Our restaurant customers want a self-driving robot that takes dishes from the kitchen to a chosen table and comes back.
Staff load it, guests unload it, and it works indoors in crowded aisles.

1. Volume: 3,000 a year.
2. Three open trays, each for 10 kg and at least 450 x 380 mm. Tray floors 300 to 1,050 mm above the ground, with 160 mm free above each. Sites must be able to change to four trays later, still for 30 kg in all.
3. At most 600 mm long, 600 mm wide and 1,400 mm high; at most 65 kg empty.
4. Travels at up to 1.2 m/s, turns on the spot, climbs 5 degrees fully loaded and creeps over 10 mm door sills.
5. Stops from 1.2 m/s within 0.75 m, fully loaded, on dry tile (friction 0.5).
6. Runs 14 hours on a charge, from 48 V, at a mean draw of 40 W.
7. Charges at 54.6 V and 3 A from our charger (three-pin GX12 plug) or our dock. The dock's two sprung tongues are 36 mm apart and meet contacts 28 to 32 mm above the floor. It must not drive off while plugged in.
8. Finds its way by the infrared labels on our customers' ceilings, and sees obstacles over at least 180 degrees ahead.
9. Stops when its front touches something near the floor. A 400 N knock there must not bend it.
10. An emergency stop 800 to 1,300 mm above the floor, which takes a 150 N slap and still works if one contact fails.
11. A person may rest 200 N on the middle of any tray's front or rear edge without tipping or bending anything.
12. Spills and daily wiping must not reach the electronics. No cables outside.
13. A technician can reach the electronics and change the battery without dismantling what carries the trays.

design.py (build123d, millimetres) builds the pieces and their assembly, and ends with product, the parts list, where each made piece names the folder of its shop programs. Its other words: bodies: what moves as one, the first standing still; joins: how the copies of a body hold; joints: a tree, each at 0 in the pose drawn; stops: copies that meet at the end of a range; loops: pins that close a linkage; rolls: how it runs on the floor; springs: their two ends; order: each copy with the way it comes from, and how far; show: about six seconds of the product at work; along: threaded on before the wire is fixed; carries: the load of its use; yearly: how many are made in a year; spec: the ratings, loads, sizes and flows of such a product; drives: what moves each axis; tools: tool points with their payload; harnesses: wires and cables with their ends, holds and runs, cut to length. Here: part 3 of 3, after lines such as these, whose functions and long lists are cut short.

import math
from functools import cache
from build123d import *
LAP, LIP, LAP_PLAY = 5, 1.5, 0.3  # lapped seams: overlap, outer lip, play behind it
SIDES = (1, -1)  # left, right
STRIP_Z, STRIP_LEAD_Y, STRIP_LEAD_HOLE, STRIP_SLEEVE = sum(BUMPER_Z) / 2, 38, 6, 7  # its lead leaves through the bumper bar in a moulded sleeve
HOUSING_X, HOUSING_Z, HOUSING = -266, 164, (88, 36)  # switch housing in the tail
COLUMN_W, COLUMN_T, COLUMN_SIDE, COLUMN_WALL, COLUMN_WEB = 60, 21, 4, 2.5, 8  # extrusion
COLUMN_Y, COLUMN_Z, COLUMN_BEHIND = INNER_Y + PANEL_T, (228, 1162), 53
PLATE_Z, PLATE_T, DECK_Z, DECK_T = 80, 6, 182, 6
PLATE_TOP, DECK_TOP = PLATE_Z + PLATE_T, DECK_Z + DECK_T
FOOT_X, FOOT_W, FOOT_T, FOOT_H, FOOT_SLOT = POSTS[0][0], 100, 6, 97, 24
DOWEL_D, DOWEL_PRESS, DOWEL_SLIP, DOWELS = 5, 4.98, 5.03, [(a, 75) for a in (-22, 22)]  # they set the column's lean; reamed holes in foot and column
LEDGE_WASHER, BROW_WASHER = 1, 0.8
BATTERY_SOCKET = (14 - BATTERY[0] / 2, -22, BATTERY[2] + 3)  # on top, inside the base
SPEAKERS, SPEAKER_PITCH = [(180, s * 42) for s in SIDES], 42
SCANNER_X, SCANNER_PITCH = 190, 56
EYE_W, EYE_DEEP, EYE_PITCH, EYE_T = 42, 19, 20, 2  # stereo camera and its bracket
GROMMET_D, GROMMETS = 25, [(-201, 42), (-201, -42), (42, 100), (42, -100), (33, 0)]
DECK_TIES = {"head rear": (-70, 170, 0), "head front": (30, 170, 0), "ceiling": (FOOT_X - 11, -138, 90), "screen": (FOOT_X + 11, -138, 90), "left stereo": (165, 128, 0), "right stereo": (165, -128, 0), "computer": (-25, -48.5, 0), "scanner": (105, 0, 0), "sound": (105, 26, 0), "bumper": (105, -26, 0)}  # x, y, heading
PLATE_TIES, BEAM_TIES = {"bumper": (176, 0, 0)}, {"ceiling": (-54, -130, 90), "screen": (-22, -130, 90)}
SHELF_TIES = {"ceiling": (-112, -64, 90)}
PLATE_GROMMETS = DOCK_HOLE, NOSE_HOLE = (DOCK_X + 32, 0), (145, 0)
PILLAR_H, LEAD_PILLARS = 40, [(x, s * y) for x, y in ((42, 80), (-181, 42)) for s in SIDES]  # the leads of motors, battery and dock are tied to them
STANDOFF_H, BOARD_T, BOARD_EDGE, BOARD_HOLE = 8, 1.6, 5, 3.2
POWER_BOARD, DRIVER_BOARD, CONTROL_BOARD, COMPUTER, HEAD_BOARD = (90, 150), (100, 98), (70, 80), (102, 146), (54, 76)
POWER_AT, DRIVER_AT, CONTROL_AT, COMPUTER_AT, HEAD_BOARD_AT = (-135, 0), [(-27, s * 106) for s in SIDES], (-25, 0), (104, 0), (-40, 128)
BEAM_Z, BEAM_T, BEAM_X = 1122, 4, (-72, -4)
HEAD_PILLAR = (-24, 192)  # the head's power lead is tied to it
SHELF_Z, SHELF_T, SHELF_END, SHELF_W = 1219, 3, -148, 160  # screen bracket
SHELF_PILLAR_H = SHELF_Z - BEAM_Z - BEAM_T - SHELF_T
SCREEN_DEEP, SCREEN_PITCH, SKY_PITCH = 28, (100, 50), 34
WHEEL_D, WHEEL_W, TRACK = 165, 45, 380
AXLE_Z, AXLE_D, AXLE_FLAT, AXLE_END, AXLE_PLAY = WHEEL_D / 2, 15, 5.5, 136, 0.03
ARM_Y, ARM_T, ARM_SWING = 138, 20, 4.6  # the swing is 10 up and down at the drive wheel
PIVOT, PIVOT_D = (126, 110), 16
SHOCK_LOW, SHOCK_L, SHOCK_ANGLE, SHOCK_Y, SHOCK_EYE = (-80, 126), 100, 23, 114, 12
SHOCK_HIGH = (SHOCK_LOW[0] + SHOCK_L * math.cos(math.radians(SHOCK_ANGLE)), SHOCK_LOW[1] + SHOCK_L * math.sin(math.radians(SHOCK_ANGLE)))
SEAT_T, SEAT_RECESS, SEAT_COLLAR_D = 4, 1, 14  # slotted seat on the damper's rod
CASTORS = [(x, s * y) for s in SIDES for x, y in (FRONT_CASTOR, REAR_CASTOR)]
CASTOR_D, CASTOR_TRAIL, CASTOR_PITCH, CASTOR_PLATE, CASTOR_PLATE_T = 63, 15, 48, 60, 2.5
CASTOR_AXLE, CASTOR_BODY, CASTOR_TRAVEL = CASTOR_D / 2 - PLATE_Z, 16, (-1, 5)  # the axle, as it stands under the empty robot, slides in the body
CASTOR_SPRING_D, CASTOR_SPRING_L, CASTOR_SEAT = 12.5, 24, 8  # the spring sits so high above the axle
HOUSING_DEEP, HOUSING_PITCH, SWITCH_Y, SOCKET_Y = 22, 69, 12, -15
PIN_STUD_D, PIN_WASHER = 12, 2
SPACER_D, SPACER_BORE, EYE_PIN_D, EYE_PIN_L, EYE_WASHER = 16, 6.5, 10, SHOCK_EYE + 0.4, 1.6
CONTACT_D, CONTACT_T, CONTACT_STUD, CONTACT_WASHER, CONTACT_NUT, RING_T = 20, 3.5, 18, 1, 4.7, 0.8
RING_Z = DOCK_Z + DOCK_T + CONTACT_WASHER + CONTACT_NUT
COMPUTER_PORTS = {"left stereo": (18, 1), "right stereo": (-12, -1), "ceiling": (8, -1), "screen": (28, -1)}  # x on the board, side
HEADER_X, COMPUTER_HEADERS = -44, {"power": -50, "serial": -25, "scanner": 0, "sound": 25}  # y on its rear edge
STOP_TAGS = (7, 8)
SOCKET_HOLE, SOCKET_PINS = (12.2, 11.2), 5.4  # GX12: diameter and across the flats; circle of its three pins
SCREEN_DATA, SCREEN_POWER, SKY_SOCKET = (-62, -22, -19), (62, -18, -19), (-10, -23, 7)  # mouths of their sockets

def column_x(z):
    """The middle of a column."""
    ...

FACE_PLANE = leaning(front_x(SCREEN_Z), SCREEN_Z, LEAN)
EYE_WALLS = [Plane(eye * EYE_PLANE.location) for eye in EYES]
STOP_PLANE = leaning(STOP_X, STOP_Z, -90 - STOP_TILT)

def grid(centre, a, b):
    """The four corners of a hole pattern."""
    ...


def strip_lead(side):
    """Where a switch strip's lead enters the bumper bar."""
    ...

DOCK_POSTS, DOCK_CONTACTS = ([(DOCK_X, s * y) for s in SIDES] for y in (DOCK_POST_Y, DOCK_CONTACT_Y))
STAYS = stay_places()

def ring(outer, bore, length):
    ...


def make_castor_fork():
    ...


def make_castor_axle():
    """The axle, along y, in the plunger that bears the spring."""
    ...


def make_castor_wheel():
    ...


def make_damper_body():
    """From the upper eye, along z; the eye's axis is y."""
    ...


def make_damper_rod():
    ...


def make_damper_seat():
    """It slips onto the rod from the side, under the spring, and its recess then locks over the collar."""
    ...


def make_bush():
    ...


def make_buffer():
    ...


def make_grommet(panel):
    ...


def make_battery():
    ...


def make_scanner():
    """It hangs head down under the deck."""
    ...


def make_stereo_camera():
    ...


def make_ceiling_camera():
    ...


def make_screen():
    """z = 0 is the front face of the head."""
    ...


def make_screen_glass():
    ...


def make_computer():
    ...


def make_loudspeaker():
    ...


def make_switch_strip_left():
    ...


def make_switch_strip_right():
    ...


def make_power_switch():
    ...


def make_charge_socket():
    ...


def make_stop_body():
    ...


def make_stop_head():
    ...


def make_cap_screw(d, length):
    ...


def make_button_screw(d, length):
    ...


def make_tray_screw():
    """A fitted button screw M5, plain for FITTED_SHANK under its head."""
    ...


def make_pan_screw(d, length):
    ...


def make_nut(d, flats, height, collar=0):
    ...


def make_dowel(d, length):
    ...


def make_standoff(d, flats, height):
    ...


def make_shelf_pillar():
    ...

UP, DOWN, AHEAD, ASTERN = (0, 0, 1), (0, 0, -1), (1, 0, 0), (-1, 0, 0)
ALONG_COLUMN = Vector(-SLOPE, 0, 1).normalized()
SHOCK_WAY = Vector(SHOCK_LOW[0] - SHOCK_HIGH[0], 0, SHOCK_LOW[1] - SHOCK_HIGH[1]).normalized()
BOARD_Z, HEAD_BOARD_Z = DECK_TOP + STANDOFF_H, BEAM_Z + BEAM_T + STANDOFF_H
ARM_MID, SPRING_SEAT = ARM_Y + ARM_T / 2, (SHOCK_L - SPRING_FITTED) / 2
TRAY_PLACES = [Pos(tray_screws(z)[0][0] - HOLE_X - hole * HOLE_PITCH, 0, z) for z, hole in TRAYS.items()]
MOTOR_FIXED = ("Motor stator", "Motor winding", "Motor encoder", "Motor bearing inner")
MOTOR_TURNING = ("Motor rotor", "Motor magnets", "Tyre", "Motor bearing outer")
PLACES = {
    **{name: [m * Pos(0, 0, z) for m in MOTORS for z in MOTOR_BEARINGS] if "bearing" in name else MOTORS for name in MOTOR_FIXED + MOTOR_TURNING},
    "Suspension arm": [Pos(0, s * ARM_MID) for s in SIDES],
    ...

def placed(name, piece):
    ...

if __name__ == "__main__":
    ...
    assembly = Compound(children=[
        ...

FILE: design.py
        *placed("Castor fork", make_castor_fork()),  # Castor fork
        *placed("Castor axle", make_castor_axle()),  # Castor axle
        *placed("Castor spring", ring(CASTOR_SPRING_D, 7.5, CASTOR_SPRING_L)),  # Castor spring
        *placed("Castor wheel", make_castor_wheel()),  # Castor wheel
        *placed("Damper body", make_damper_body()),  # Damper body
        *placed("Damper rod", make_damper_rod()),  # Damper rod
        *placed("Damper seat", make_damper_seat()),  # Damper seat
        *placed("Pivot bush", make_bush()),  # Pivot bush
        *placed("Pivot washer", ring(24, 8.4, PIN_WASHER)),  # Pivot washer
        *placed("Lower buffer", make_buffer()),  # Lower buffer
        *placed("Upper buffer", make_buffer()),  # Upper buffer
        *placed("Battery", make_battery()),  # Battery
        *placed("Scanner", make_scanner()),  # Scanner
        *placed("Stereo camera", make_stereo_camera()),  # Stereo camera
        *placed("Ceiling camera", make_ceiling_camera()),  # Ceiling camera
        *placed("Screen", make_screen()),  # Screen
        *placed("Screen glass", make_screen_glass()),  # Screen glass
        *placed("Computer", make_computer()),  # Computer
        *placed("Loudspeaker", make_loudspeaker()),  # Loudspeaker
        Location() * make_switch_strip_left(),  # Switch strip left-1
        Location() * make_switch_strip_right(),  # Switch strip right-1
        *placed("Power switch", make_power_switch()),  # Power switch
        *placed("Charge socket", make_charge_socket()),  # Charge socket
        *placed("Socket nut", make_nut(12, 14, 2)),  # Socket nut
        *placed("Stop button", make_stop_body()),  # Stop button
        *placed("Stop button head", make_stop_head()),  # Stop button head
        *placed("Stop button nut", ring(20, 16, 4)),  # Stop button nut
        *placed("Deck grommet", make_grommet(DECK_T)),  # Deck grommet
        *placed("Plate grommet", make_grommet(PLATE_T)),  # Plate grommet
        *placed("Deck standoff", make_standoff(3, 5.5, STANDOFF_H)),  # Deck standoff
        *placed("Head standoff", make_standoff(3, 5.5, STANDOFF_H)),  # Head standoff
        *placed("Dock standoff", make_standoff(4, 7, PILLAR_H)),  # Dock standoff
        *placed("Lead pillar", make_standoff(4, 7, PILLAR_H)),  # Lead pillar
        *placed("Head pillar", make_standoff(4, 7, PILLAR_H)),  # Head pillar
        *placed("Shelf pillar", make_shelf_pillar()),  # Shelf pillar
        *placed("Column dowel", make_dowel(DOWEL_D, 12)),  # Column dowel
        *placed("Pivot screw", make_cap_screw(8, 16)),  # Pivot screw
        *placed("Lower post screw", make_cap_screw(8, 20)),  # Lower post screw
        *placed("Upper post screw", make_cap_screw(8, 20)),  # Upper post screw
        *placed("Clamp screw", make_cap_screw(6, 25)),  # Clamp screw
        *placed("Lower damper screw", make_cap_screw(6, 40)),  # Lower damper screw
        *placed("Upper damper screw", make_cap_screw(6, 35)),  # Upper damper screw
        *placed("Stay screw", make_cap_screw(6, 16)),  # Stay screw
        *placed("Bar screw", make_cap_screw(5, 16)),  # Bar screw
        *placed("Bracket screw", make_cap_screw(6, 12)),  # Bracket screw
        *placed("Foot screw", make_cap_screw(6, 12)),  # Foot screw
        *placed("Column bolt", make_cap_screw(6, 16)),  # Column bolt
        *placed("Beam bolt", make_cap_screw(5, 10)),  # Beam bolt
        *placed("Castor screw", make_button_screw(6, 10)),  # Castor screw
        *placed("Panel screw", make_button_screw(5, 8)),  # Panel screw
        *placed("Lower pillar screw", make_button_screw(4, 16)),  # Lower pillar screw
        *placed("Upper pillar screw", make_button_screw(4, 12)),  # Upper pillar screw
        *placed("Dock screw", make_button_screw(4, 12)),  # Dock screw
        *placed("Tray screw", make_tray_screw()),  # Tray screw
        *placed("Hanger screw", make_button_screw(4, 10)),  # Hanger screw
        *placed("Battery screw", make_button_screw(4, 10)),  # Battery screw
        *placed("Lid screw", make_button_screw(4, 6)),  # Lid screw
        *placed("Ledge screw", make_button_screw(4, 10)),  # Ledge screw
        *placed("Hem screw", make_button_screw(4, 8)),  # Hem screw
        *placed("Underside screw", make_button_screw(4, 8)),  # Underside screw
        *placed("Screen bracket screw", make_button_screw(4, 8)),  # Screen bracket screw
        *placed("Scanner screw", make_pan_screw(3, 12)),  # Scanner screw
        *placed("Speaker screw", make_pan_screw(3, 6)),  # Speaker screw
        *placed("Stereo camera screw", make_pan_screw(3, 6)),  # Stereo camera screw
        *placed("Camera bracket screw", make_pan_screw(3, 6)),  # Camera bracket screw
        *placed("Board screw", make_pan_screw(3, 6)),  # Board screw
        *placed("Head board screw", make_pan_screw(3, 6)),  # Head board screw
        *placed("Screen screw", make_pan_screw(3, 8)),  # Screen screw
        *placed("Ceiling camera screw", make_pan_screw(3, 8)),  # Ceiling camera screw
        *placed("Brow screw", make_pan_screw(3, 8)),  # Brow screw
        *placed("Base top screw", make_pan_screw(4.8, 16)),  # Base top screw
        *placed("Head shell screw", make_pan_screw(4.2, 13)),  # Head shell screw
        *placed("Nape screw", make_pan_screw(4.2, 13)),  # Nape screw
        *placed("Housing screw", make_pan_screw(2.9, 13)),  # Housing screw
        *placed("Disc screw", make_pan_screw(2.9, 9.5)),  # Disc screw
        *placed("Cover screw", make_pan_screw(2.9, 9.5)),  # Cover screw
        *placed("Pivot nut", make_nut(PIN_STUD_D, 18, 10.8, 3.6)),  # Pivot nut
        *placed("Damper nut", make_nut(6, 10, 5.2, 1.8)),  # Damper nut
        *placed("Lower damper washer", ring(12, 6.4, EYE_WASHER)),  # Lower damper washer
        *placed("Upper damper washer", ring(12, 6.4, EYE_WASHER)),  # Upper damper washer
        *placed("Ledge washer", ring(12, 4.3, LEDGE_WASHER)),  # Ledge washer
        *placed("Brow washer", ring(9, 3.2, BROW_WASHER)),  # Brow washer
        *placed("Contact washer", ring(15, 5.3, CONTACT_WASHER)),  # Contact washer
        *placed("Contact nut", make_nut(5, 8, CONTACT_NUT)),  # Contact nut
        *placed("Terminal nut", make_nut(5, 8, CONTACT_NUT)),  # Terminal nut
    ])


# ---------------------------------------------------------------- pieces
def every(*names):
    """All copies of these pieces."""
    return [f"{name}-{k + 1}" for name in names for k in range(len(PLACES.get(name, [0])))]


def share(k, parts, *names):
    """The k-th of so many equal shares of their copies: 0 of 2 is the left side."""
    return [copy for name in names for size in [len(every(name)) // parts] for copy in every(name)[k * size:(k + 1) * size]]


def made(material, finish, *names):
    return {name: {"folder": name.lower().replace(" ", "_"), "material": material, "finish": finish} for name in names}


def bought(what, material, finish, grams, *threads):
    return {"bought": what, "material": material, "finish": finish, "grams": grams, **({"threads": list(threads)} if threads else {})}


def standard(what, *names):
    return {name: {"bought": what} for name in names}


def thread(male, d, pitch, z0, z1, at=(0, 0)):
    return {"male": male, "d": d, "pitch": pitch, "from": [*at, z0], "to": [*at, z1]}


def tapped_m3(spots, z0, z1):
    return [thread(False, 3, 0.5, z0, z1, at) for at in spots]


WHITE, GREY = "#f1f1ee plastic", "#4f5457 plastic"
HUB_MOTOR = "servo hub motor 6.5 inch, 48 V 200 W, direct drive, on two 6202-2RS, with Hall sensors and 1024-line encoder"
CASTOR = "sprung twin-wheel swivel castor 63, plate 60 x 60, polyurethane, 6 travel at 60 N/mm from 10 N, 60 kg"
DAMPER = "oil damper with a fixed and a slotted spring seat, 100 between eyes of 10, 22 stroke"
TOUCH_SCREEN = "touch screen computer 7 inch, 1024 x 600, 5 V 7 W"

STOP_BUTTON = "emergency stop button 16 mm, 30 mm head, twist release, keyed, 2 NC for 3 A 30 V DC, round contact block"
SOCKET = "GX12 panel socket, short, with flats, 3 pins, 125 V 5 A"
PIECES = {
    **made("mild steel S235", "zinc steel", "Bottom plate", "Deck", "Column foot", "Drive bracket left", "Drive bracket right", "Suspension arm", "Axle clamp", "Bumper bar", "Skirt hanger left", "Skirt hanger right", "Crossbeam"),
    **made("steel DC01", "zinc steel", "Battery box", "Battery lid", "Camera bracket", "Screen bracket"),
    **made("free-cutting steel 11SMnPb30", "zinc steel", "Post", "Long spacer", "Short spacer"),
    **made("stainless steel 303", "stainless steel", "Pivot pin"),
    **made("spring steel", "blackened steel", "Spring"),
    **made("brass C360", "nickel", "Dock contact"),
    **made("acetal (POM)", "black plastic", "Electrode block"),
    **made("aluminium 6063-T6", "aluminium", "Column left", "Column right", "Bumper stay"),
    **made("aluminium 5052-H32", "anodised aluminium", "Inner panel left", "Inner panel right"),
    **made("aluminium 5052-H32", "#1b1d20 anodised", "Tray"),
    **made("bolt steel 23MnB4", "zinc steel", "Tray screw"),
    **made("silicone", "#2a303a rubber", "Tray pad"),
    **made("TPE", "black rubber", "Column liner"),
    **made("foam", "black foam", "Battery pad", "Foot seal", "Bumper left", "Bumper right"),  # the bumper is a denser, self-skinning polyurethane
    **made("ABS", GREY, "Skirt left", "Skirt right", "Switch housing"),
    **made("ABS", WHITE, "Base top", "Disc left", "Disc right", "Lower cover left", "Lower cover right", "Upper cover left", "Upper cover right", "Head shell", "Head underside"),
    **made("PC", "#0b0c10 plastic", "Face panel", "Nose window", "Ceiling window"),  # black to the eye, clear to infrared
    **made("FR4", "green", "Power board", "Motor driver", "Control board", "Head board"),
    "Motor stator": bought(HUB_MOTOR, "steel", "steel", 950),
    "Motor winding": bought(HUB_MOTOR, "copper", "copper", 430),
    "Motor encoder": bought(HUB_MOTOR, "FR4", "green plastic", 15),
    "Motor bearing inner": bought(HUB_MOTOR, "steel", "steel", 15),
    "Motor bearing outer": bought(HUB_MOTOR, "steel", "steel", 30),
    "Motor rotor": bought(HUB_MOTOR, "aluminium", "aluminium", 900),
    "Motor magnets": bought(HUB_MOTOR, "neodymium", "nickel", 190),
    "Tyre": bought(HUB_MOTOR, "polyurethane", "black rubber", 350),
    "Castor plate": bought(CASTOR, "steel", "zinc steel", 115),
    "Castor fork": bought(CASTOR, "steel", "black paint", 160),
    "Castor axle": bought(CASTOR, "steel", "zinc steel", 28),
    "Castor spring": bought(CASTOR, "spring steel", "blackened steel", 8),
    "Castor wheel": bought(CASTOR, "polyurethane", "dark grey plastic", 40),
    "Damper body": bought(DAMPER, "aluminium", "black paint", 45),
    "Damper rod": bought(DAMPER, "steel", "chrome", 35),
    "Damper seat": bought(DAMPER, "aluminium", "black paint", 5),
    "Pivot bush": bought("flanged plain bush 16 x 18 x 9, flange 24, plastic", "filled pa6 with solid lubricant", "dark grey plastic", 0.98),
    "Pivot washer": bought("large washer M8, ISO 7093", "steel", "zinc steel", 6.2),
    "Contact washer": bought("large washer M5, ISO 7093", "steel", "zinc steel", 1.2),
    "Ledge washer": bought("large washer M4, ISO 7093", "steel", "zinc steel", 0.8),
    "Brow washer": bought("large washer M3, ISO 7093", "steel", "zinc steel", 0.35),
    **dict.fromkeys(("Lower buffer", "Upper buffer"), bought("rubber buffer 20 x 15, stud M6 x 10", "rubber", "black rubber", 9, thread(True, 6, 1, 0, 10))),
    "Battery": bought("lithium-ion battery 13S 48 V 15 Ah with protection board (BMS), 30 A fuse, thermistor and XT60 socket", "PVC", "blue plastic", 3700),
    "Scanner": bought("laser scanner 360 degrees, 20 m, serial, 5 V 2 W, with lead", "PC", "black plastic", 190, *tapped_m3(grid((0, 0), SCANNER_PITCH, SCANNER_PITCH), 0, -8)),
    "Stereo camera": bought("infrared stereo depth camera 90 degrees, USB, 5 V 2 W", "aluminium", "black paint", 35, *tapped_m3([(s * EYE_PITCH / 2, 0) for s in SIDES], 0, 6)),
    "Ceiling camera": bought("infrared label camera 120 degrees with lamp ring, USB, 5 V 2 W", "aluminium", "black paint", 60, *tapped_m3(grid((0, 0), SKY_PITCH, SKY_PITCH), 0, 6)),
    "Screen": bought(TOUCH_SCREEN, "steel", "zinc steel", 310, *tapped_m3(grid((0, 0), *SCREEN_PITCH), -SCREEN_DEEP, 6 - SCREEN_DEEP)),
    "Screen glass": bought(TOUCH_SCREEN, "glass", "#2c4a86 plastic", 70),
    "Computer": bought("navigation computer, 3.5 inch board with heat sink, Wi-Fi and amplifier, 12 V 10 W", "aluminium", "#2f4f3f paint", 380),
    "Loudspeaker": bought("loudspeaker 52 x 52 x 34, 4 ohm, 5 W", "steel", "zinc steel", 106),
    **dict.fromkeys(("Switch strip left", "Switch strip right"), bought("self-adhesive safety edge 14 x 15, hollow, closes after 2 mm, with 8k2 end resistor and lead", "rubber", "black rubber", 45)),
    "Power switch": bought("round rocker switch, hole 20, on-off, 3 A 60 V DC", "pa6", "black plastic", 6),
    "Charge socket": bought(SOCKET, "zinc alloy", "nickel", 6, thread(True, 12, 1, 0, 7)),
    "Socket nut": bought(SOCKET, "brass", "nickel", 1, thread(False, 12, 1, 0, 2)),
    "Stop button": bought(STOP_BUTTON, "pa6", "black plastic", 10, thread(True, 16, 1, -9.5, -0.5)),
    "Stop button head": bought(STOP_BUTTON, "pa6", "#b3231c plastic", 6),
    "Stop button nut": bought(STOP_BUTTON, "pa6", "grey plastic", 1.5, thread(False, 16, 1, 0, 4)),
    **dict.fromkeys(("Deck grommet", "Plate grommet"), bought("rubber grommet for a 25 mm hole, 25 x 19, 6 mm panel", "rubber", "black rubber", 3)),
    **dict.fromkeys(("Deck standoff", "Head standoff"), bought("brass board pillar M3 x 8, with stud", "brass", "brass", 1.8, thread(True, 3, 0.5, 0, -6), thread(False, 3, 0.5, 8, 2))),
    **dict.fromkeys(("Dock standoff", "Lead pillar", "Head pillar"), bought("steel pillar M4 x 40, with stud", "steel", "zinc steel", 13, thread(True, 4, 0.7, 0, -8), thread(False, 4, 0.7, PILLAR_H, PILLAR_H - 8))),
    "Shelf pillar": bought("steel pillar M4 x 90, tapped at both ends", "steel", "zinc steel", 28, thread(False, 4, 0.7, 0, 12), thread(False, 4, 0.7, SHELF_PILLAR_H, SHELF_PILLAR_H - 12)),
    # Machine screws that clamp metal and have no lock nut take thread locker; those that bear on ABS go in dry, M4 at 0.6 N m and M3 at 0.3
    **standard("ISO4762 M8x16", "Pivot screw"),
    **standard("ISO4762 M8x20", "Lower post screw", "Upper post screw"),
    **standard("ISO4762 M6x40", "Lower damper screw"),
    **standard("ISO4762 M6x35", "Upper damper screw"),
    **standard("ISO4762 M6x25", "Clamp screw"),
    **standard("ISO4762 M6x16", "Stay screw", "Column bolt"),
    **standard("ISO4762 M6x12", "Bracket screw", "Foot screw"),
    **standard("ISO4762 M5x16", "Bar screw"),
    **standard("ISO4762 M5x10", "Beam bolt"),
    **standard("ISO7380 M6x10", "Castor screw"),
    **standard("ISO7380 M5x8", "Panel screw"),
    **standard("ISO7380 M4x16", "Lower pillar screw"),
    **standard("ISO7380 M4x12", "Dock screw", "Upper pillar screw"),
    **standard("ISO7380 M4x10", "Hanger screw", "Battery screw", "Ledge screw"),
    **standard("ISO7380 M4x6", "Lid screw"),
    **standard("ISO7380 M4x8", "Hem screw", "Underside screw", "Screen bracket screw"),
    **standard("ISO7045 M3x12", "Scanner screw"),
    **standard("ISO7045 M3x6", "Speaker screw", "Stereo camera screw", "Camera bracket screw", "Board screw", "Head board screw"),
    **standard("ISO7045 M3x8", "Screen screw", "Ceiling camera screw", "Brow screw"),
    **standard("TAPPING 4.8x16", "Base top screw"),
    **standard("TAPPING 4.2x13", "Head shell screw", "Nape screw"),
    **standard("TAPPING 2.9x13", "Housing screw"),
    **standard("TAPPING 2.9x9.5", "Disc screw", "Cover screw"),
    **standard("ISO2338 5x12", "Column dowel"),
    **standard("ISO7040 M12", "Pivot nut"),
    **standard("ISO7040 M6", "Damper nut"),
    **standard("ISO7089 M6", "Lower damper washer", "Upper damper washer"),
    **standard("ISO4032 M5", "Contact nut", "Terminal nut"),
}

# ---------------------------------------------------------------- mechanism
HANDS = list(zip((0, 1), SIDES, ("left", "right")))
CASTOR_NAMES = [f"{end} {hand} castor" for hand in ("left", "right") for end in ("front", "rear")]
BODIES, JOINTS, STOPS, LOOPS, SPRINGS = {"chassis": ["Bottom plate-1"], "stop button": ["Stop button head-1"]}, [], [], [], []


def joint(name, kind, on, at, axis, **more):
    """A joint that moves the body of its own name."""
    return {"name": name, "type": kind, "on": on, "moves": name, "at": list(at), "axis": list(axis), **more}


for k, s, hand in HANDS:
    high, low = Vector(SHOCK_HIGH[0], s * SHOCK_Y, SHOCK_HIGH[1]), Vector(SHOCK_LOW[0], s * SHOCK_Y, SHOCK_LOW[1])
    BODIES[f"{hand} arm"] = share(k, 2, "Suspension arm", "Pivot bush", "Axle clamp", "Clamp screw", "Long spacer", "Lower damper washer", "Lower damper screw", *MOTOR_FIXED)
    BODIES[f"{hand} wheel"] = share(k, 2, *MOTOR_TURNING)
    BODIES[f"{hand} damper"] = share(k, 2, "Damper body")
    BODIES[f"{hand} damper rod"] = share(k, 2, "Damper rod", "Damper seat")
    JOINTS += [
        joint(f"{hand} arm", "hinge", "chassis", (PIVOT[0], s * ARM_MID, PIVOT[1]), (0, 1, 0), range=[-ARM_SWING, ARM_SWING], holds_by="load"),  # the floor works it: up over a threshold, down into a dip
        joint(f"{hand} wheel", "hinge", f"{hand} arm", (0, s * TRACK / 2, AXLE_Z), (0, 1, 0)),
        joint(f"{hand} damper", "hinge", "chassis", high, (0, 1, 0)),
        joint(f"{hand} damper rod", "slide", f"{hand} damper", (high + low) / 2, SHOCK_WAY, range=[-11, 11]),
    ]
    STOPS += [{"joint": f"{hand} arm", "at": at, "between": share(k, 2, "Suspension arm", buffer)} for at, buffer in ((-ARM_SWING, "Lower buffer"), (ARM_SWING, "Upper buffer"))]
    LOOPS += [{"between": [f"{hand} damper rod", f"{hand} arm"], "at": list(low), "axis": [0, 1, 0]}]
    SPRINGS += [{"copy": f"Spring-{k + 1}", "from": [f"{hand} damper", list(high + SHOCK_WAY * SPRING_SEAT)], "to": [f"{hand} damper rod", list(low - SHOCK_WAY * SPRING_SEAT)]}]
for k, (name, (x, y)) in enumerate(zip(CASTOR_NAMES, CASTORS)):
    axle, seat = (x - CASTOR_TRAIL, y, CASTOR_D / 2), PLACES["Castor spring"][k].position
    BODIES[name], BODIES[f"{name} axle"], BODIES[f"{name} wheels"] = (share(k, 4, piece) for piece in ("Castor fork", "Castor axle", "Castor wheel"))
    JOINTS += [
        joint(name, "hinge", "chassis", (x, y, PLATE_Z - 15), UP),
        joint(f"{name} axle", "slide", name, axle, UP, range=list(CASTOR_TRAVEL), holds_by="load"),
        joint(f"{name} wheels", "hinge", f"{name} axle", axle, (0, 1, 0)),
    ]
    STOPS += [{"joint": f"{name} axle", "at": at, "between": share(k, 4, "Castor axle", "Castor fork")} for at in CASTOR_TRAVEL]
    SPRINGS += [{"copy": f"Castor spring-{k + 1}", "from": [f"{name} axle", list(seat)], "to": [name, list(seat + (0, 0, CASTOR_SPRING_L))]}]
JOINTS += [joint("stop button", "slide", "chassis", STOP_PLANE.origin, -STOP_PLANE.z_dir, range=[0, 4], holds_by=["Stop button-1", "Stop button head-1"])]


# ---------------------------------------------------------------- order of assembly
def put(copies, way=None, travel=60):
    """A step; a piece's name stands for all its copies, "@name" for a group."""
    copies = copies if isinstance(copies, list) else [copies] if copies[0] == "@" else every(copies)
    return {"put": copies, **({"from": list(way), "travel": travel} if way else {})}


def put_abreast(name, outward, travel=40):
    """The left copies, then the right ones, from outside or from between the uprights."""
    return [put(share(k, 2, name), (0, s * outward, 0), travel) for k, s, _ in HANDS]


def drive_unit(k, s, hand):
    out, inboard = (0, s, 0), (0, -s, 0)
    one = lambda *names: share(k, 2, *names)
    arm = [put(one("Suspension arm")), put(one("Pivot bush")[:1], inboard), put(one("Pivot bush")[1:], out), put(one(*MOTOR_FIXED, *MOTOR_TURNING), out), put(one("Axle clamp"), DOWN, 100), put(one("Clamp screw"), DOWN, 110)]
    # The spring slips over the rod's eye, and is pushed back while the slotted seat goes in from the side
    seat = {"put": one("Damper seat"), "path": [list(SHOCK_WAY * -1.2 * SEAT_RECESS), list(SHOCK_WAY.cross(Vector(0, 1, 0)) * 40)]}
    return {"group": f"{hand} drive", "steps": [
        put(f"Drive bracket {hand}"), put(one("Pivot pin"), out), put(one("Pivot nut"), inboard),
        {"group": f"{hand} arm", "steps": arm}, put(f"@{hand} arm", out), put(one("Pivot washer"), out), put(one("Pivot screw"), out, 80),
        {"group": f"{hand} strut", "steps": [put(one("Damper body", "Damper rod")), put(one("Spring"), SHOCK_WAY, 100), seat]},
        put(one("Long spacer", "Short spacer"), inboard), put(f"@{hand} strut", inboard), put(one("Lower damper washer", "Upper damper washer"), inboard),
        put(one("Lower damper screw", "Upper damper screw"), inboard, 80), {"put": one("Damper nut"), "path": [[0, 15 * s, 0], [0, 0, 60]]},
    ]}


def column_steps(k, s, hand):
    out, (lower, upper) = (0, s, 0), share(k, 2, "Column liner")
    return [
        {"group": f"{hand} foot", "steps": [put(share(k, 2, "Column foot")), put(share(k, 2, "Column dowel"), out)]}, put(f"@{hand} foot", UP), put(share(k, 2, "Foot screw"), UP, 110),
        {"group": f"{hand} column", "steps": [put(f"Column {hand}"), put([lower], -ALONG_COLUMN), put([upper], ALONG_COLUMN)]}, put(f"@{hand} column", out),
    ]


def camera_unit(k, hand):
    ahead = EYE_WALLS[k].z_dir
    return {"group": f"{hand} camera", "steps": [put(share(k, 2, "Camera bracket")), put(share(k, 2, "Stereo camera"), ahead), put(share(k, 2, "Stereo camera screw"), -ahead)]}


def skirt_unit(k, s, hand):
    return {"group": f"{hand} skirt", "steps": [put(f"Skirt {hand}"), put(f"Disc {hand}", (0, s, 0)), put(share(k, 2, "Disc screw"), (0, -s, 0), 260)]}


ORDER = [
    put("Bottom plate"), put("Lower buffer", UP), put("Plate grommet", UP),
    put("Battery lid", UP), put("Lid screw", UP), put(share(0, 2, "Battery pad"), DOWN, 120),
    *(step for k, s, hand in HANDS for step in (drive_unit(k, s, hand), put(f"@{hand} drive", UP, 130))), put("Bracket screw", UP, 110),
    *(put(share(k, 4, "Castor plate", "Castor fork", "Castor axle", "Castor spring", "Castor wheel"), DOWN) for k in range(4)), put("Castor screw", DOWN, 100),
    put("Loudspeaker", UP), put("Speaker screw", UP), put("Post", UP), put("Lower post screw", DOWN, 110),
    put(every("Skirt hanger left", "Skirt hanger right"), DOWN, 90), put("Hanger screw", DOWN, 90),
    {"group": "bumper", "steps": [
        put("Bumper bar"), *(step for k, stay in enumerate(STAYS) for step in (put(share(k, 3, name), -Plane(stay).x_dir) for name in ("Bumper stay", "Bar screw"))),
        *(put(f"{name} {hand}", AHEAD, 150) for name in ("Switch strip", "Bumper") for _, _, hand in HANDS),
    ]},
    put("@bumper", DOWN, 90), put("Stay screw", DOWN, 90),
    # The dock harness goes on between the two nuts, on the bench
    {"group": "electrodes", "steps": [put("Electrode block"), put("Dock contact", DOWN), put("Contact washer", UP), put("Contact nut", UP), put("Terminal nut", UP)]},
    put("Dock standoff", DOWN, 90), put("@electrodes", DOWN), put("Dock screw", DOWN),
    {"group": "deck", "steps": [
        put("Deck"), put("Deck grommet", UP), put(every("Upper buffer", "Lead pillar"), DOWN), put("Deck standoff", UP), put("Scanner", DOWN), put(share(0, 2, "Scanner screw"), UP),
        *(step for k, _, hand in HANDS for step in (camera_unit(k, hand), put(f"@{hand} camera", UP))), put(share(1, 2, "Scanner screw"), UP), put("Camera bracket screw", UP),
        {"group": "switch housing", "steps": [put("Switch housing"), put("Charge socket", AHEAD), put("Socket nut", ASTERN), put("Power switch", ASTERN)]},
        put("@switch housing", ASTERN), put("Housing screw", AHEAD, 30),
        put(every("Power board", "Motor driver", "Control board", "Computer"), UP), put("Board screw", UP),
    ]},
    put("@deck", UP), put("Upper post screw", UP),
    *(step for side in HANDS for step in column_steps(*side)), *put_abreast("Column bolt", 1),
    *(step for k, s, hand in HANDS for step in (skirt_unit(k, s, hand), put(f"@{hand} skirt", (0, s, 0), 280))),
    put("Ledge washer", DOWN, 90), put("Ledge screw", DOWN, 90), {"put": every("Brow washer"), "path": [[0, 0, -110], [-15, 0, -70]]}, put("Brow screw", DOWN, 180), *put_abreast("Hem screw", 1),
    {"put": ["Base top-1"], "path": [[0, 0, 2 * LAP], list(ALONG_COLUMN * 1050)]}, put("Base top screw", DOWN, 200), put("Foot seal", ALONG_COLUMN, 900),
    *(put([window], wall.z_dir) for window, wall in zip(every("Nose window"), EYE_WALLS)),
    put("Crossbeam", UP), *put_abreast("Beam bolt", -1), put(every("Head standoff", "Head pillar"), UP), put("Head board", UP), put("Head board screw", UP),
    {"group": "screen", "steps": [
        put("Screen bracket"), put(every("Screen", "Screen glass"), FACE_PLANE.z_dir), put("Screen screw", -FACE_PLANE.z_dir, 30),
        put("Ceiling camera", UP), put("Ceiling camera screw", DOWN),
    ]},
    put("@screen", UP), put("Screen bracket screw", UP, 140), put("Shelf pillar", ASTERN, 170), put("Lower pillar screw", DOWN), put("Upper pillar screw", UP),
    {"put": ["Head shell-1"], "path": [[5, 0, 0], list(ALONG_COLUMN * 200)]},
    put("Head shell screw", DOWN, 150), put("Face panel", FACE_PLANE.z_dir), put("Ceiling window", UP),
    {"group": "head underside", "steps": [put("Head underside"), put(every("Stop button", "Stop button head"), STOP_PLANE.z_dir), put("Stop button nut", -STOP_PLANE.z_dir)]},
    put("@head underside", -ALONG_COLUMN, 170), put(every("Nape screw", "Underside screw"), DOWN),
    *(put(f"Inner panel {hand}", (0, -s, 0)) for _, s, hand in HANDS), *put_abreast("Panel screw", -1),
    *(put(f"{part} cover {hand}", (0, s, 0)) for _, s, hand in HANDS for part in ("Lower", "Upper")), *put_abreast("Cover screw", -1),
    put("Tray", ASTERN, 450), *put_abreast("Tray screw", -1), put("Tray pad", UP, 8),
    {"group": "battery", "steps": [put("Battery box"), put(share(1, 2, "Battery pad"), UP), put("Battery", UP, 100)]}, put("@battery", DOWN, 120), put("Battery screw", DOWN, 90),
]

# ---------------------------------------------------------------- wiring
# Rails:  BAT   48 V from the pack, 15 A fuse; charged at 3 A from the socket or the dock, each through a diode, 5 A fuse
#         VM    48 V 8.4 A, from BAT through two MOSFET switches in series to both motor drivers; a switched PTC precharges them.
#               Braking current flows back through their body diodes; if the pack refuses it, a chopper burns it above 57.5 V
#         VON   48 V 0.7 A, from BAT through a slow 2 A fuse and the power switch
#         +12V  3 A converter on the power board: computer (3 A fuse), head (1.5 A), control board and drivers' standby (1 A)
#         +5V   2 A converter on the head board for the screen; scanner and cameras take theirs from the computer
# Hub motors, with Hall sensors and encoders: Motor driver J2 and J3, harnesses "Left motor" and "Right motor"; no brakes, no fans
# Stop button: two NC contacts, one from +12 V and one to ground, each of which opens one of the switches; "Stop button" and "Head power".
#              The control board reads both. The drivers stay awake on their standby feed and brake by shorting the windings
# Charger: its plug bridges the socket's third pin to ground. That opens the second switch and the precharge, whatever the controller does,
#          and tells the control board (PLUGGED), so the robot can't drive off on its cord, live or not
# Safety edges: Control board J5, "Bumper", read as voltages: 2.1 V free, 0 V touched, 3.3 V unplugged or broken. The gyro sits on that board
# Scanner, stereo cameras, ceiling camera, screen and loudspeakers: the computer, each by the harness of its name
PLUGS = {  # series, and nets from pin 1 on
    "charger": ("VH", ["CHG", "GND", "INHIBIT"]),
    "switch": ("XA", ["SW_IN", "VON"]),
    "dock": ("VH", ["DOCK", "GND"]),
    "control": ("XH", ["+12V_CTRL", "GND", "VOLTS", "DOCKED", "FULL", "STOP_B", "ENABLE", "RUN_A", "PLUGGED"]),
    "computer": ("XH", ["+12V_PC", "GND"]),
    "head": ("XH", ["+12V_HEAD", "GND", "STOP_A", "STOP_B"]),
    "drive bus": ("XH", ["+12V_CTRL", "GND", "CANH", "CANL", "SIDE"]),
    "phases": ("Mega-Fit", ["U", "V", "W"]),
    "feedback": ("PH", ["+5V", "GND", "HALL_U", "HALL_V", "HALL_W", "ENC_A", "ENC_B"]),
    "serial": ("PH", ["GND", "TX", "RX"]),
    "bumper": ("PH", ["BUMP_L", "GND", "BUMP_R", "GND"]),
    "screen": ("XH", ["+5V", "GND"]),
    "stop": ("PH", ["+12V_HEAD", "STOP_A", "STOP_B", "GND"]),
}
LEFT, RIGHT = (0, 1, 0), (0, -1, 0)
COLOURS = ["yellow", "green", "blue", "white", "brown", "orange", "violet", "grey", "pink"]


def on_board(copy, ref, **more):
    return {"board": copy, "ref": ref, **more}


def on_unit(copy, by, at, out, row=LEFT, **more):
    return {"on": copy, "by": by, "at": list(at), "out": list(out), "row": list(row), **more}


def header(name, by):
    return on_unit("Computer-1", by, (COMPUTER_AT[0] + HEADER_X, COMPUTER_HEADERS[name], BOARD_Z + 8), UP)


def usb_port(name):
    x, s = COMPUTER_PORTS[name]
    return on_unit("Computer-1", "USB-A", (COMPUTER_AT[0] + x, s * COMPUTER[1] / 2, BOARD_Z + 9), (0, s, 0), AHEAD, keyed="any port serves")


def bumper_plug(s, out, mate, **more):
    """One half of an inline pair under the nose, where the bumper is unplugged."""
    return {"by": "JST SM 2", "at": [202, s * (STRIP_LEAD_Y - 6), 36], "out": out, "row": LEFT, "keyed": "either input stops the robot", "mates": mate, **more}


def tie(copy, bridge, z):
    x, y, heading = bridge
    return {"tie": copy, "at": [x, y, z], "along": LEFT if heading else AHEAD}


def pillar_tie(k, dx, dy):
    return {"tie": f"Lead pillar-{k + 1}", "at": [LEAD_PILLARS[k][0] + dx, LEAD_PILLARS[k][1] + dy, DECK_Z - 30], "along": UP}


def wires(nets, a, b, size, amps, first=(1, 1)):
    """One wire a net from end a to end b, counting up from the first pin of each."""
    colour = lambda k, net: "black" if net == "GND" else "red" if net.startswith(("BAT", "VM", "CHG", "+")) else COLOURS[k]
    return [[net, f"{a}.{first[0] + k}", f"{b}.{first[1] + k}", f"{size} {colour(k, net)}", amps] for k, net in enumerate(nets)]


def harness(name, after, ends, runs, holds=None, **content):
    return {"name": name, "after": after, "ends": ends, "holds": holds or {}, "runs": runs, **content}


def jumper(name, a, b, way, nets, size, amps, holds=None, after="Upper post screw-1", cover="twisted"):
    """Pin to pin between two ends."""
    return harness(name, after, {"a": a, "b": b}, [{"via": ["a", *way, "b"], "cover": cover}], holds, wires=wires(nets, "a", "b", size, amps))


def usb(name, a, b, way, holds=None, after="Upper post screw-1"):
    return harness(name, after, {"a": a, "b": b}, [["a", *way, "b"]], holds, cables=[{"kind": "USB cable", "d": 3.5, "from": "a", "to": "b", "amps": 0.4}])


def up_column(s, aside=0):
    """Through the slot in the foot, up the hollow of the column, and over its rim."""
    y, top = s * (COLUMN_Y + COLUMN_WEB + 5), COLUMN_Z[1]
    return [[FOOT_X + aside, s * 195, DECK_TOP + 12], [FOOT_X + aside, y, COLUMN_Z[0]], *([column_x(z) + aside, y, z] for z in (290, 580, 870, top)), [column_x(top) + aside, s * 203, top + 26]]


def motor_lead(k, s, hand):
    driver, x, middle = f"Motor driver-{k + 1}", LEAD_PILLARS[k][0], DRIVER_AT[k][1]
    return harness(
        f"{hand.title()} motor", "Upper post screw-1",
        {"motor": on_unit(f"Motor stator-{k + 1}", "lead", (0, s * AXLE_END, AXLE_Z), (0, -s, 0), AHEAD, pitch=0.6), "phases": on_board(driver, "J2"), "feedback": on_board(driver, "J3")},
        [{"via": ["motor", 120, [3, s * 103, 92], [28, s * 88, 120], "pillar", 55, [x, s * 98, DECK_Z], "fork"], "cover": "braid"},
         ["fork", 85, [32, middle + 7, 244], "phases"], ["fork", 68, [30, middle - 15, 224], "feedback"]],
        {"pillar": pillar_tie(k, 0, s * 7.2), "fork": {"at": [x, s * 100, DECK_TOP + 15], "along": UP}},
        wires=wires(PLUGS["phases"][1], "motor", "phases", "AWG16 silicone", 5) + wires(PLUGS["feedback"][1], "motor", "feedback", "AWG28 silicone", 0.05, (4, 1)))


def camera_lead(k, s, hand):
    """It leaves the camera's outer end; the right one arches over the two cables to the head."""
    wall, name = EYE_WALLS[k], f"{hand} stereo"
    camera = on_unit(f"Stereo camera-{k + 1}", "lead", wall.from_local_coords((s * EYE_W / 2, 0, 7 - EYE_DEEP)), wall.x_dir * s, UP)
    way = ([63], [110, [102, -134, 220], [132, -130, 216]])[k]
    return usb(f"{hand.title()} stereo camera", usb_port(name), camera, [*way, "deck", 125, [190, s * 106, 200], [176, s * 62, 208]], {"deck": tie("Deck-1", DECK_TIES[name], DECK_TOP + 1.9)})


POWER, CONTROL, HEAD_PCB = "Power board-1", "Control board-1", "Head board-1"
SOCKET_BACK = PLACES["Charge socket"][0] * Pos(0, 0, -10)
HARNESSES = [
    jumper("Battery", on_unit("Battery-1", "XT60", PLACES["Battery"][0].position + BATTERY_SOCKET, UP, after="@battery"), on_board(POWER, "J1"), [175, [-143, -2, 164], [-155, 24, 140], [-176, 38, 112], "pillar", 145, [-199, 42, DECK_Z], [*GROMMETS[0], 212], [-183, 44, 246]], ["GND", "BAT"], "AWG14 silicone", 9, {"pillar": pillar_tie(2, -8, 0)}, cover="ties"),
    # Soldered to the socket on the bench, before the switch housing goes on
    jumper("Charge socket", on_board(POWER, "J2"), on_unit("Charge socket-1", "solder", SOCKET_BACK.position, AHEAD, pins={str(k + 1): list((SOCKET_BACK * pin).position) for k, pin in enumerate(PolarLocations(SOCKET_PINS / 2, 3))}),
           [165, [-185, -48, 230], [-201, -46, 200], [-201, -46, 175], [-214, -28, 160]], PLUGS["charger"][1], "AWG20", 3),
    jumper("Power switch", on_board(POWER, "J9"), on_unit("Power switch-1", "spade 4.8", (HOUSING_X + 16, SWITCH_Y, HOUSING_Z), AHEAD, UP, pitch=7),
           [185, [-188, -20, 228], [-205, -39, 200], [-205, -39, 175], [-208, -12, 158]], PLUGS["switch"][1], "AWG22", 0.7),
    harness("Dock", "Contact nut-2",
            {"board": on_board(POWER, "J3", after="@deck"), **{hand: on_unit(f"Dock contact-{k + 1}", "ring M5", (*DOCK_CONTACTS[k], RING_Z), AHEAD, UP) for k, _, hand in HANDS}},
            [{"via": ["board", 115, [-184, -30, 228], [-199, -38, 200], [-197, -38, 178], "pillar", 114, [-184, -16, 116], [*DOCK_HOLE, PLATE_TOP], "fork"], "cover": "twisted"}, *(["fork", 39, hand] for _, _, hand in HANDS)],
            {"pillar": pillar_tie(3, -6, 0) | {"after": "@deck"}, "fork": {"at": [*DOCK_HOLE, 66], "along": DOWN}},
            wires=[["DOCK", "board.1", "left.1", "AWG20 red", 3], ["GND", "board.2", "right.1", "AWG20 black", 3]]),
    *(motor_lead(*side) for side in HANDS),
    *(jumper(f"{hand.title()} drive power", on_board(POWER, f"J{4 + k}"), on_board(f"Motor driver-{k + 1}", "J1"), [(85, 100)[k]], ["GND", "VM"], "AWG16 silicone", 4.2) for k, _, hand in HANDS),
    *(jumper(f"{hand.title()} drive bus", on_board(CONTROL, f"J{2 + k}", keyed="each reaches its own side only"), on_board(f"Motor driver-{k + 1}", "J4"), [(80, 126)[k]], [*PLUGS["drive bus"][1][:4], f"{hand.upper()}>SIDE"], "AWG26", 0.1) for k, _, hand in HANDS),
    jumper("Control power", on_board(POWER, "J6"), on_board(CONTROL, "J1"), [70], PLUGS["control"][1], "AWG26", 0.3, cover="bonded"),
    jumper("Computer power", on_board(POWER, "J7"), header("power", "JST XH 2"), [105, [-84, -40, 215], [-62, -48.5, 192], "deck", 120, [25, -49, 192], [48, -50, 222]], PLUGS["computer"][1], "AWG22", 1.6, {"deck": tie("Deck-1", DECK_TIES["computer"], DECK_TOP + 1.7)}),
    jumper("Serial", on_board(CONTROL, "J4"), header("serial", "JST PH 3"), [85], PLUGS["serial"][1], "AWG26", 0.01),
    jumper("Scanner", on_unit("Scanner-1", "lead", (SCANNER_X - 34, 0, DECK_Z - 7), ASTERN), header("scanner", "JST GH 4"), [55, "deck", 150, [55, 0, 172], [36, 0, DECK_Z], [36, 0, 205], [48, 0, 222]], ["+5V", "GND", "SCAN_TX", "SCAN_RX"], "AWG26", 0.4, {"deck": tie("Deck-1", DECK_TIES["scanner"], DECK_Z - 1.4)}),
    harness("Loudspeakers", "Upper post screw-1",
            {"amplifier": header("sound", "JST XH 4"), **{hand: on_unit(f"Loudspeaker-{k + 1}", "solder", (SPEAKERS[k][0] - 25, SPEAKERS[k][1], PLATE_TOP + 12), ASTERN, pitch=10) for k, _, hand in HANDS}},
            [{"via": ["amplifier", 170, [46, 16, 224], [33, 5, 203], [33, 5, 180], [58, 20, 171], "deck", 60, "fork"], "cover": "twisted"}, ["fork", 65, "left"], ["fork", 85, "right"]],
            {"deck": tie("Deck-1", DECK_TIES["sound"], DECK_Z - 1.7), "fork": {"at": [134, 15, 142], "along": DOWN}},
            wires=[wire for k, _, hand in HANDS for wire in wires([f"{hand.upper()}+", f"{hand.upper()}-"], "amplifier", hand, "AWG24", 1, (2 * k + 1, 1))]),
    harness("Bumper", "Upper post screw-1",
            {"board": on_board(CONTROL, "J5"), **{hand: bumper_plug(s, ASTERN, f"{hand.title()} switch strip.b") for _, s, hand in HANDS}},
            [{"via": ["fork", 36, "plate", 170, [156, 0, 70], [*NOSE_HOLE, PLATE_TOP], [140, -22, 160], "deck", 165, [58, -20, 171], [30, -4, 180], [28, -2, 203], [16, 9, 222], "board"], "cover": "twisted"}, *(["fork", 50, hand] for _, _, hand in HANDS)],
            {"fork": {"at": [178, 0, 54], "along": UP}, "plate": tie("Bottom plate-1", PLATE_TIES["bumper"], PLATE_Z - 1.4), "deck": tie("Deck-1", DECK_TIES["bumper"], DECK_Z - 1.4)},
            wires=[wire for k, _, hand in HANDS for wire in wires(PLUGS["bumper"][1][2 * k:][:2], "board", hand, "AWG26", 0.01, (2 * k + 1, 1))]),
    *(jumper(f"{hand.title()} switch strip", on_unit(f"Switch strip {hand}-1", "lead", strip_lead(s) - (STRIP_SLEEVE, 0, 0), ASTERN), bumper_plug(s, AHEAD, f"Bumper.{hand}", fitted_in_place=True), [23], PLUGS["bumper"][1][2 * k:][:2], "AWG26", 0.01, after=f"Switch strip {hand}-1") for k, s, hand in HANDS),
    *(camera_lead(*side) for side in HANDS),
    jumper("Head power", on_board(POWER, "J8"), on_board(HEAD_PCB, "J1", after=HEAD_PCB), [150, [-116, 95, 220], [-102, 155, 194], "rear", 102, "front", 1240, [72, 150, 193], [105, 146, 193], *up_column(1), "pillar", 48], PLUGS["head"][1], "AWG22", 0.7,
           {**{end: tie("Deck-1", DECK_TIES[f"head {end}"], DECK_TOP + 2.4) for end in ("rear", "front")},
            "pillar": {"tie": "Head pillar-1", "at": [HEAD_PILLAR[0] - 6.6, HEAD_PILLAR[1], BEAM_Z + BEAM_T + PILLAR_H - 4], "along": RIGHT, "after": "Head pillar-1"}}, "Column bolt-8", "braid"),
    usb("Ceiling camera", usb_port("ceiling"), on_unit("Ceiling camera-1", "JST GH 4", PLACES["Ceiling camera"][0].position + SKY_SOCKET, RIGHT, AHEAD, after="@screen"),
        [46, "deck", 1230, *up_column(-1, -5), [-52, -172, 1150], "beam", 170, [-72, -100, 1150], [-106, -108, 1198], "shelf", 40],
        {"deck": tie("Deck-1", DECK_TIES["ceiling"], DECK_TOP + 1.9), "beam": tie("Crossbeam-1", BEAM_TIES["ceiling"], BEAM_Z + BEAM_T + 1.9) | {"after": "Crossbeam-1"},
         "shelf": tie("Screen bracket-1", SHELF_TIES["ceiling"], SHELF_Z + SHELF_T + 1.9) | {"after": "@screen"}}, "Column bolt-8"),
    usb("Screen", usb_port("screen"), on_unit("Screen-1", "JST GH 5", FACE_PLANE.from_local_coords(SCREEN_DATA), RIGHT, FACE_PLANE.y_dir, after="@screen"),
        [46, "deck", 1230, *up_column(-1, 5), [-26, -172, 1150], "beam", 80],
        {"deck": tie("Deck-1", DECK_TIES["screen"], DECK_TOP + 1.9), "beam": tie("Crossbeam-1", BEAM_TIES["screen"], BEAM_Z + BEAM_T + 1.9) | {"after": "Crossbeam-1"}}, "Column bolt-8"),
    jumper("Screen power", on_board(HEAD_PCB, "J2"), on_unit("Screen-1", "JST XH 2", FACE_PLANE.from_local_coords(SCREEN_POWER), LEFT, FACE_PLANE.y_dir), [70], PLUGS["screen"][1], "AWG22", 1.4, after="Screen bracket screw-1"),
    # Soldered to the button on the bench, and plugged into the board as the underside is offered up
    jumper("Stop button", on_board(HEAD_PCB, "J3"),
           on_unit("Stop button-1", "solder", STOP_PLANE.offset(-30).origin, STOP_PLANE.y_dir, pins={str(k + 1): list(STOP_PLANE.from_local_coords((a, b, -30))) for k, (a, b) in enumerate(grid((0, 0), *STOP_TAGS))}),
           [240, [-66, 98, 1175], [-115, 70, 1195], [-154, 4, 1208]], PLUGS["stop"][1], "AWG26", 0.07, after="Screen bracket screw-1"),
]

RUN = 900
SHOW = [
    {"move": {"roll": RUN}, "seconds": 2.4},
    {"light": True, "seconds": 0.7},
    {"move": {"roll": RUN - 150, **{name: math.copysign(180, y) for name, (_, y) in zip(CASTOR_NAMES, CASTORS)}}, "seconds": 0.9},
    {"move": {"roll": 0}, "seconds": 1.5},
    {"move": {"stop button": 4}, "seconds": 0.4},
]

product = {
    "name": "Restaurant serving robot with three trays",
    "yearly": 3000,
    "pieces": PIECES,
    "bodies": BODIES,
    "joins": [
        *([bush, f"Suspension arm-{k + 1}", "press"] for k in (0, 1) for bush in share(k, 2, "Pivot bush")),
        *([pad, tray, "rests"] for pad, tray in zip(every("Tray pad"), every("Tray"))),
        *([grommet, "Deck-1", "snap"] for grommet in every("Deck grommet")),
        *([f"{strip} {hand}-1", "Bumper bar-1", "glue"] for strip in ("Bumper", "Switch strip") for _, _, hand in HANDS),
        *([grommet, "Bottom plate-1", "snap"] for grommet in every("Plate grommet")),
        ["Power switch-1", "Switch housing-1", "snap"],
        *([pad, holder, "glue"] for k, holder in enumerate(every("Battery lid", "Battery box")) for pad in share(k, 2, "Battery pad")),
        *([dowel, f"Column foot-{k + 1}", "press"] for k in (0, 1) for dowel in share(k, 2, "Column dowel")),
        *([liner, f"Column {hand}-1", "press"] for k, _, hand in HANDS for liner in share(k, 2, "Column liner")),
        *([f"Foot seal-{k + 1}", f"Column {hand}-1", "glue"] for k, _, hand in HANDS),
        ["Face panel-1", "Head shell-1", "glue"],
        ["Ceiling window-1", "Head shell-1", "glue"],
        *([window, "Base top-1", "glue"] for window in every("Nose window")),
    ],
    "joints": JOINTS,
    "stops": STOPS,
    "loops": LOOPS,
    "springs": SPRINGS,
    # 1.2 m/s on a 165 wheel is 833 degrees a second; the drivers hold and brake the wheels, there is no friction brake
    "drives": [{"joint": f"{hand} wheel", "by": share(k, 2, "Motor stator", "Motor rotor"), "rated": 5, "peak": 15, "speed": 833, "brake": False} for k, _, hand in HANDS],
    "rolls": {"along": AHEAD, "wheels": [*([f"{hand} wheel", f"Tyre-{k + 1}"] for k, _, hand in HANDS), *([f"{name} wheels", *share(k, 4, "Castor wheel")] for k, name in enumerate(CASTOR_NAMES))]},
    "tools": [{"on": tray, "at": list(place.position), "payload_kg": 10} for tray, place in zip(every("Tray"), TRAY_PLACES)],
    "carries": [{"on": [tray], "newtons": 100} for tray in every("Tray")],
    "harnesses": HARNESSES,
    "order": ORDER,
    "show": SHOW,
    "spec": {"size": [None, 531, 1256], "grams": 52000, "volts": 48, "watts": 40, "run_hours": 14},
}
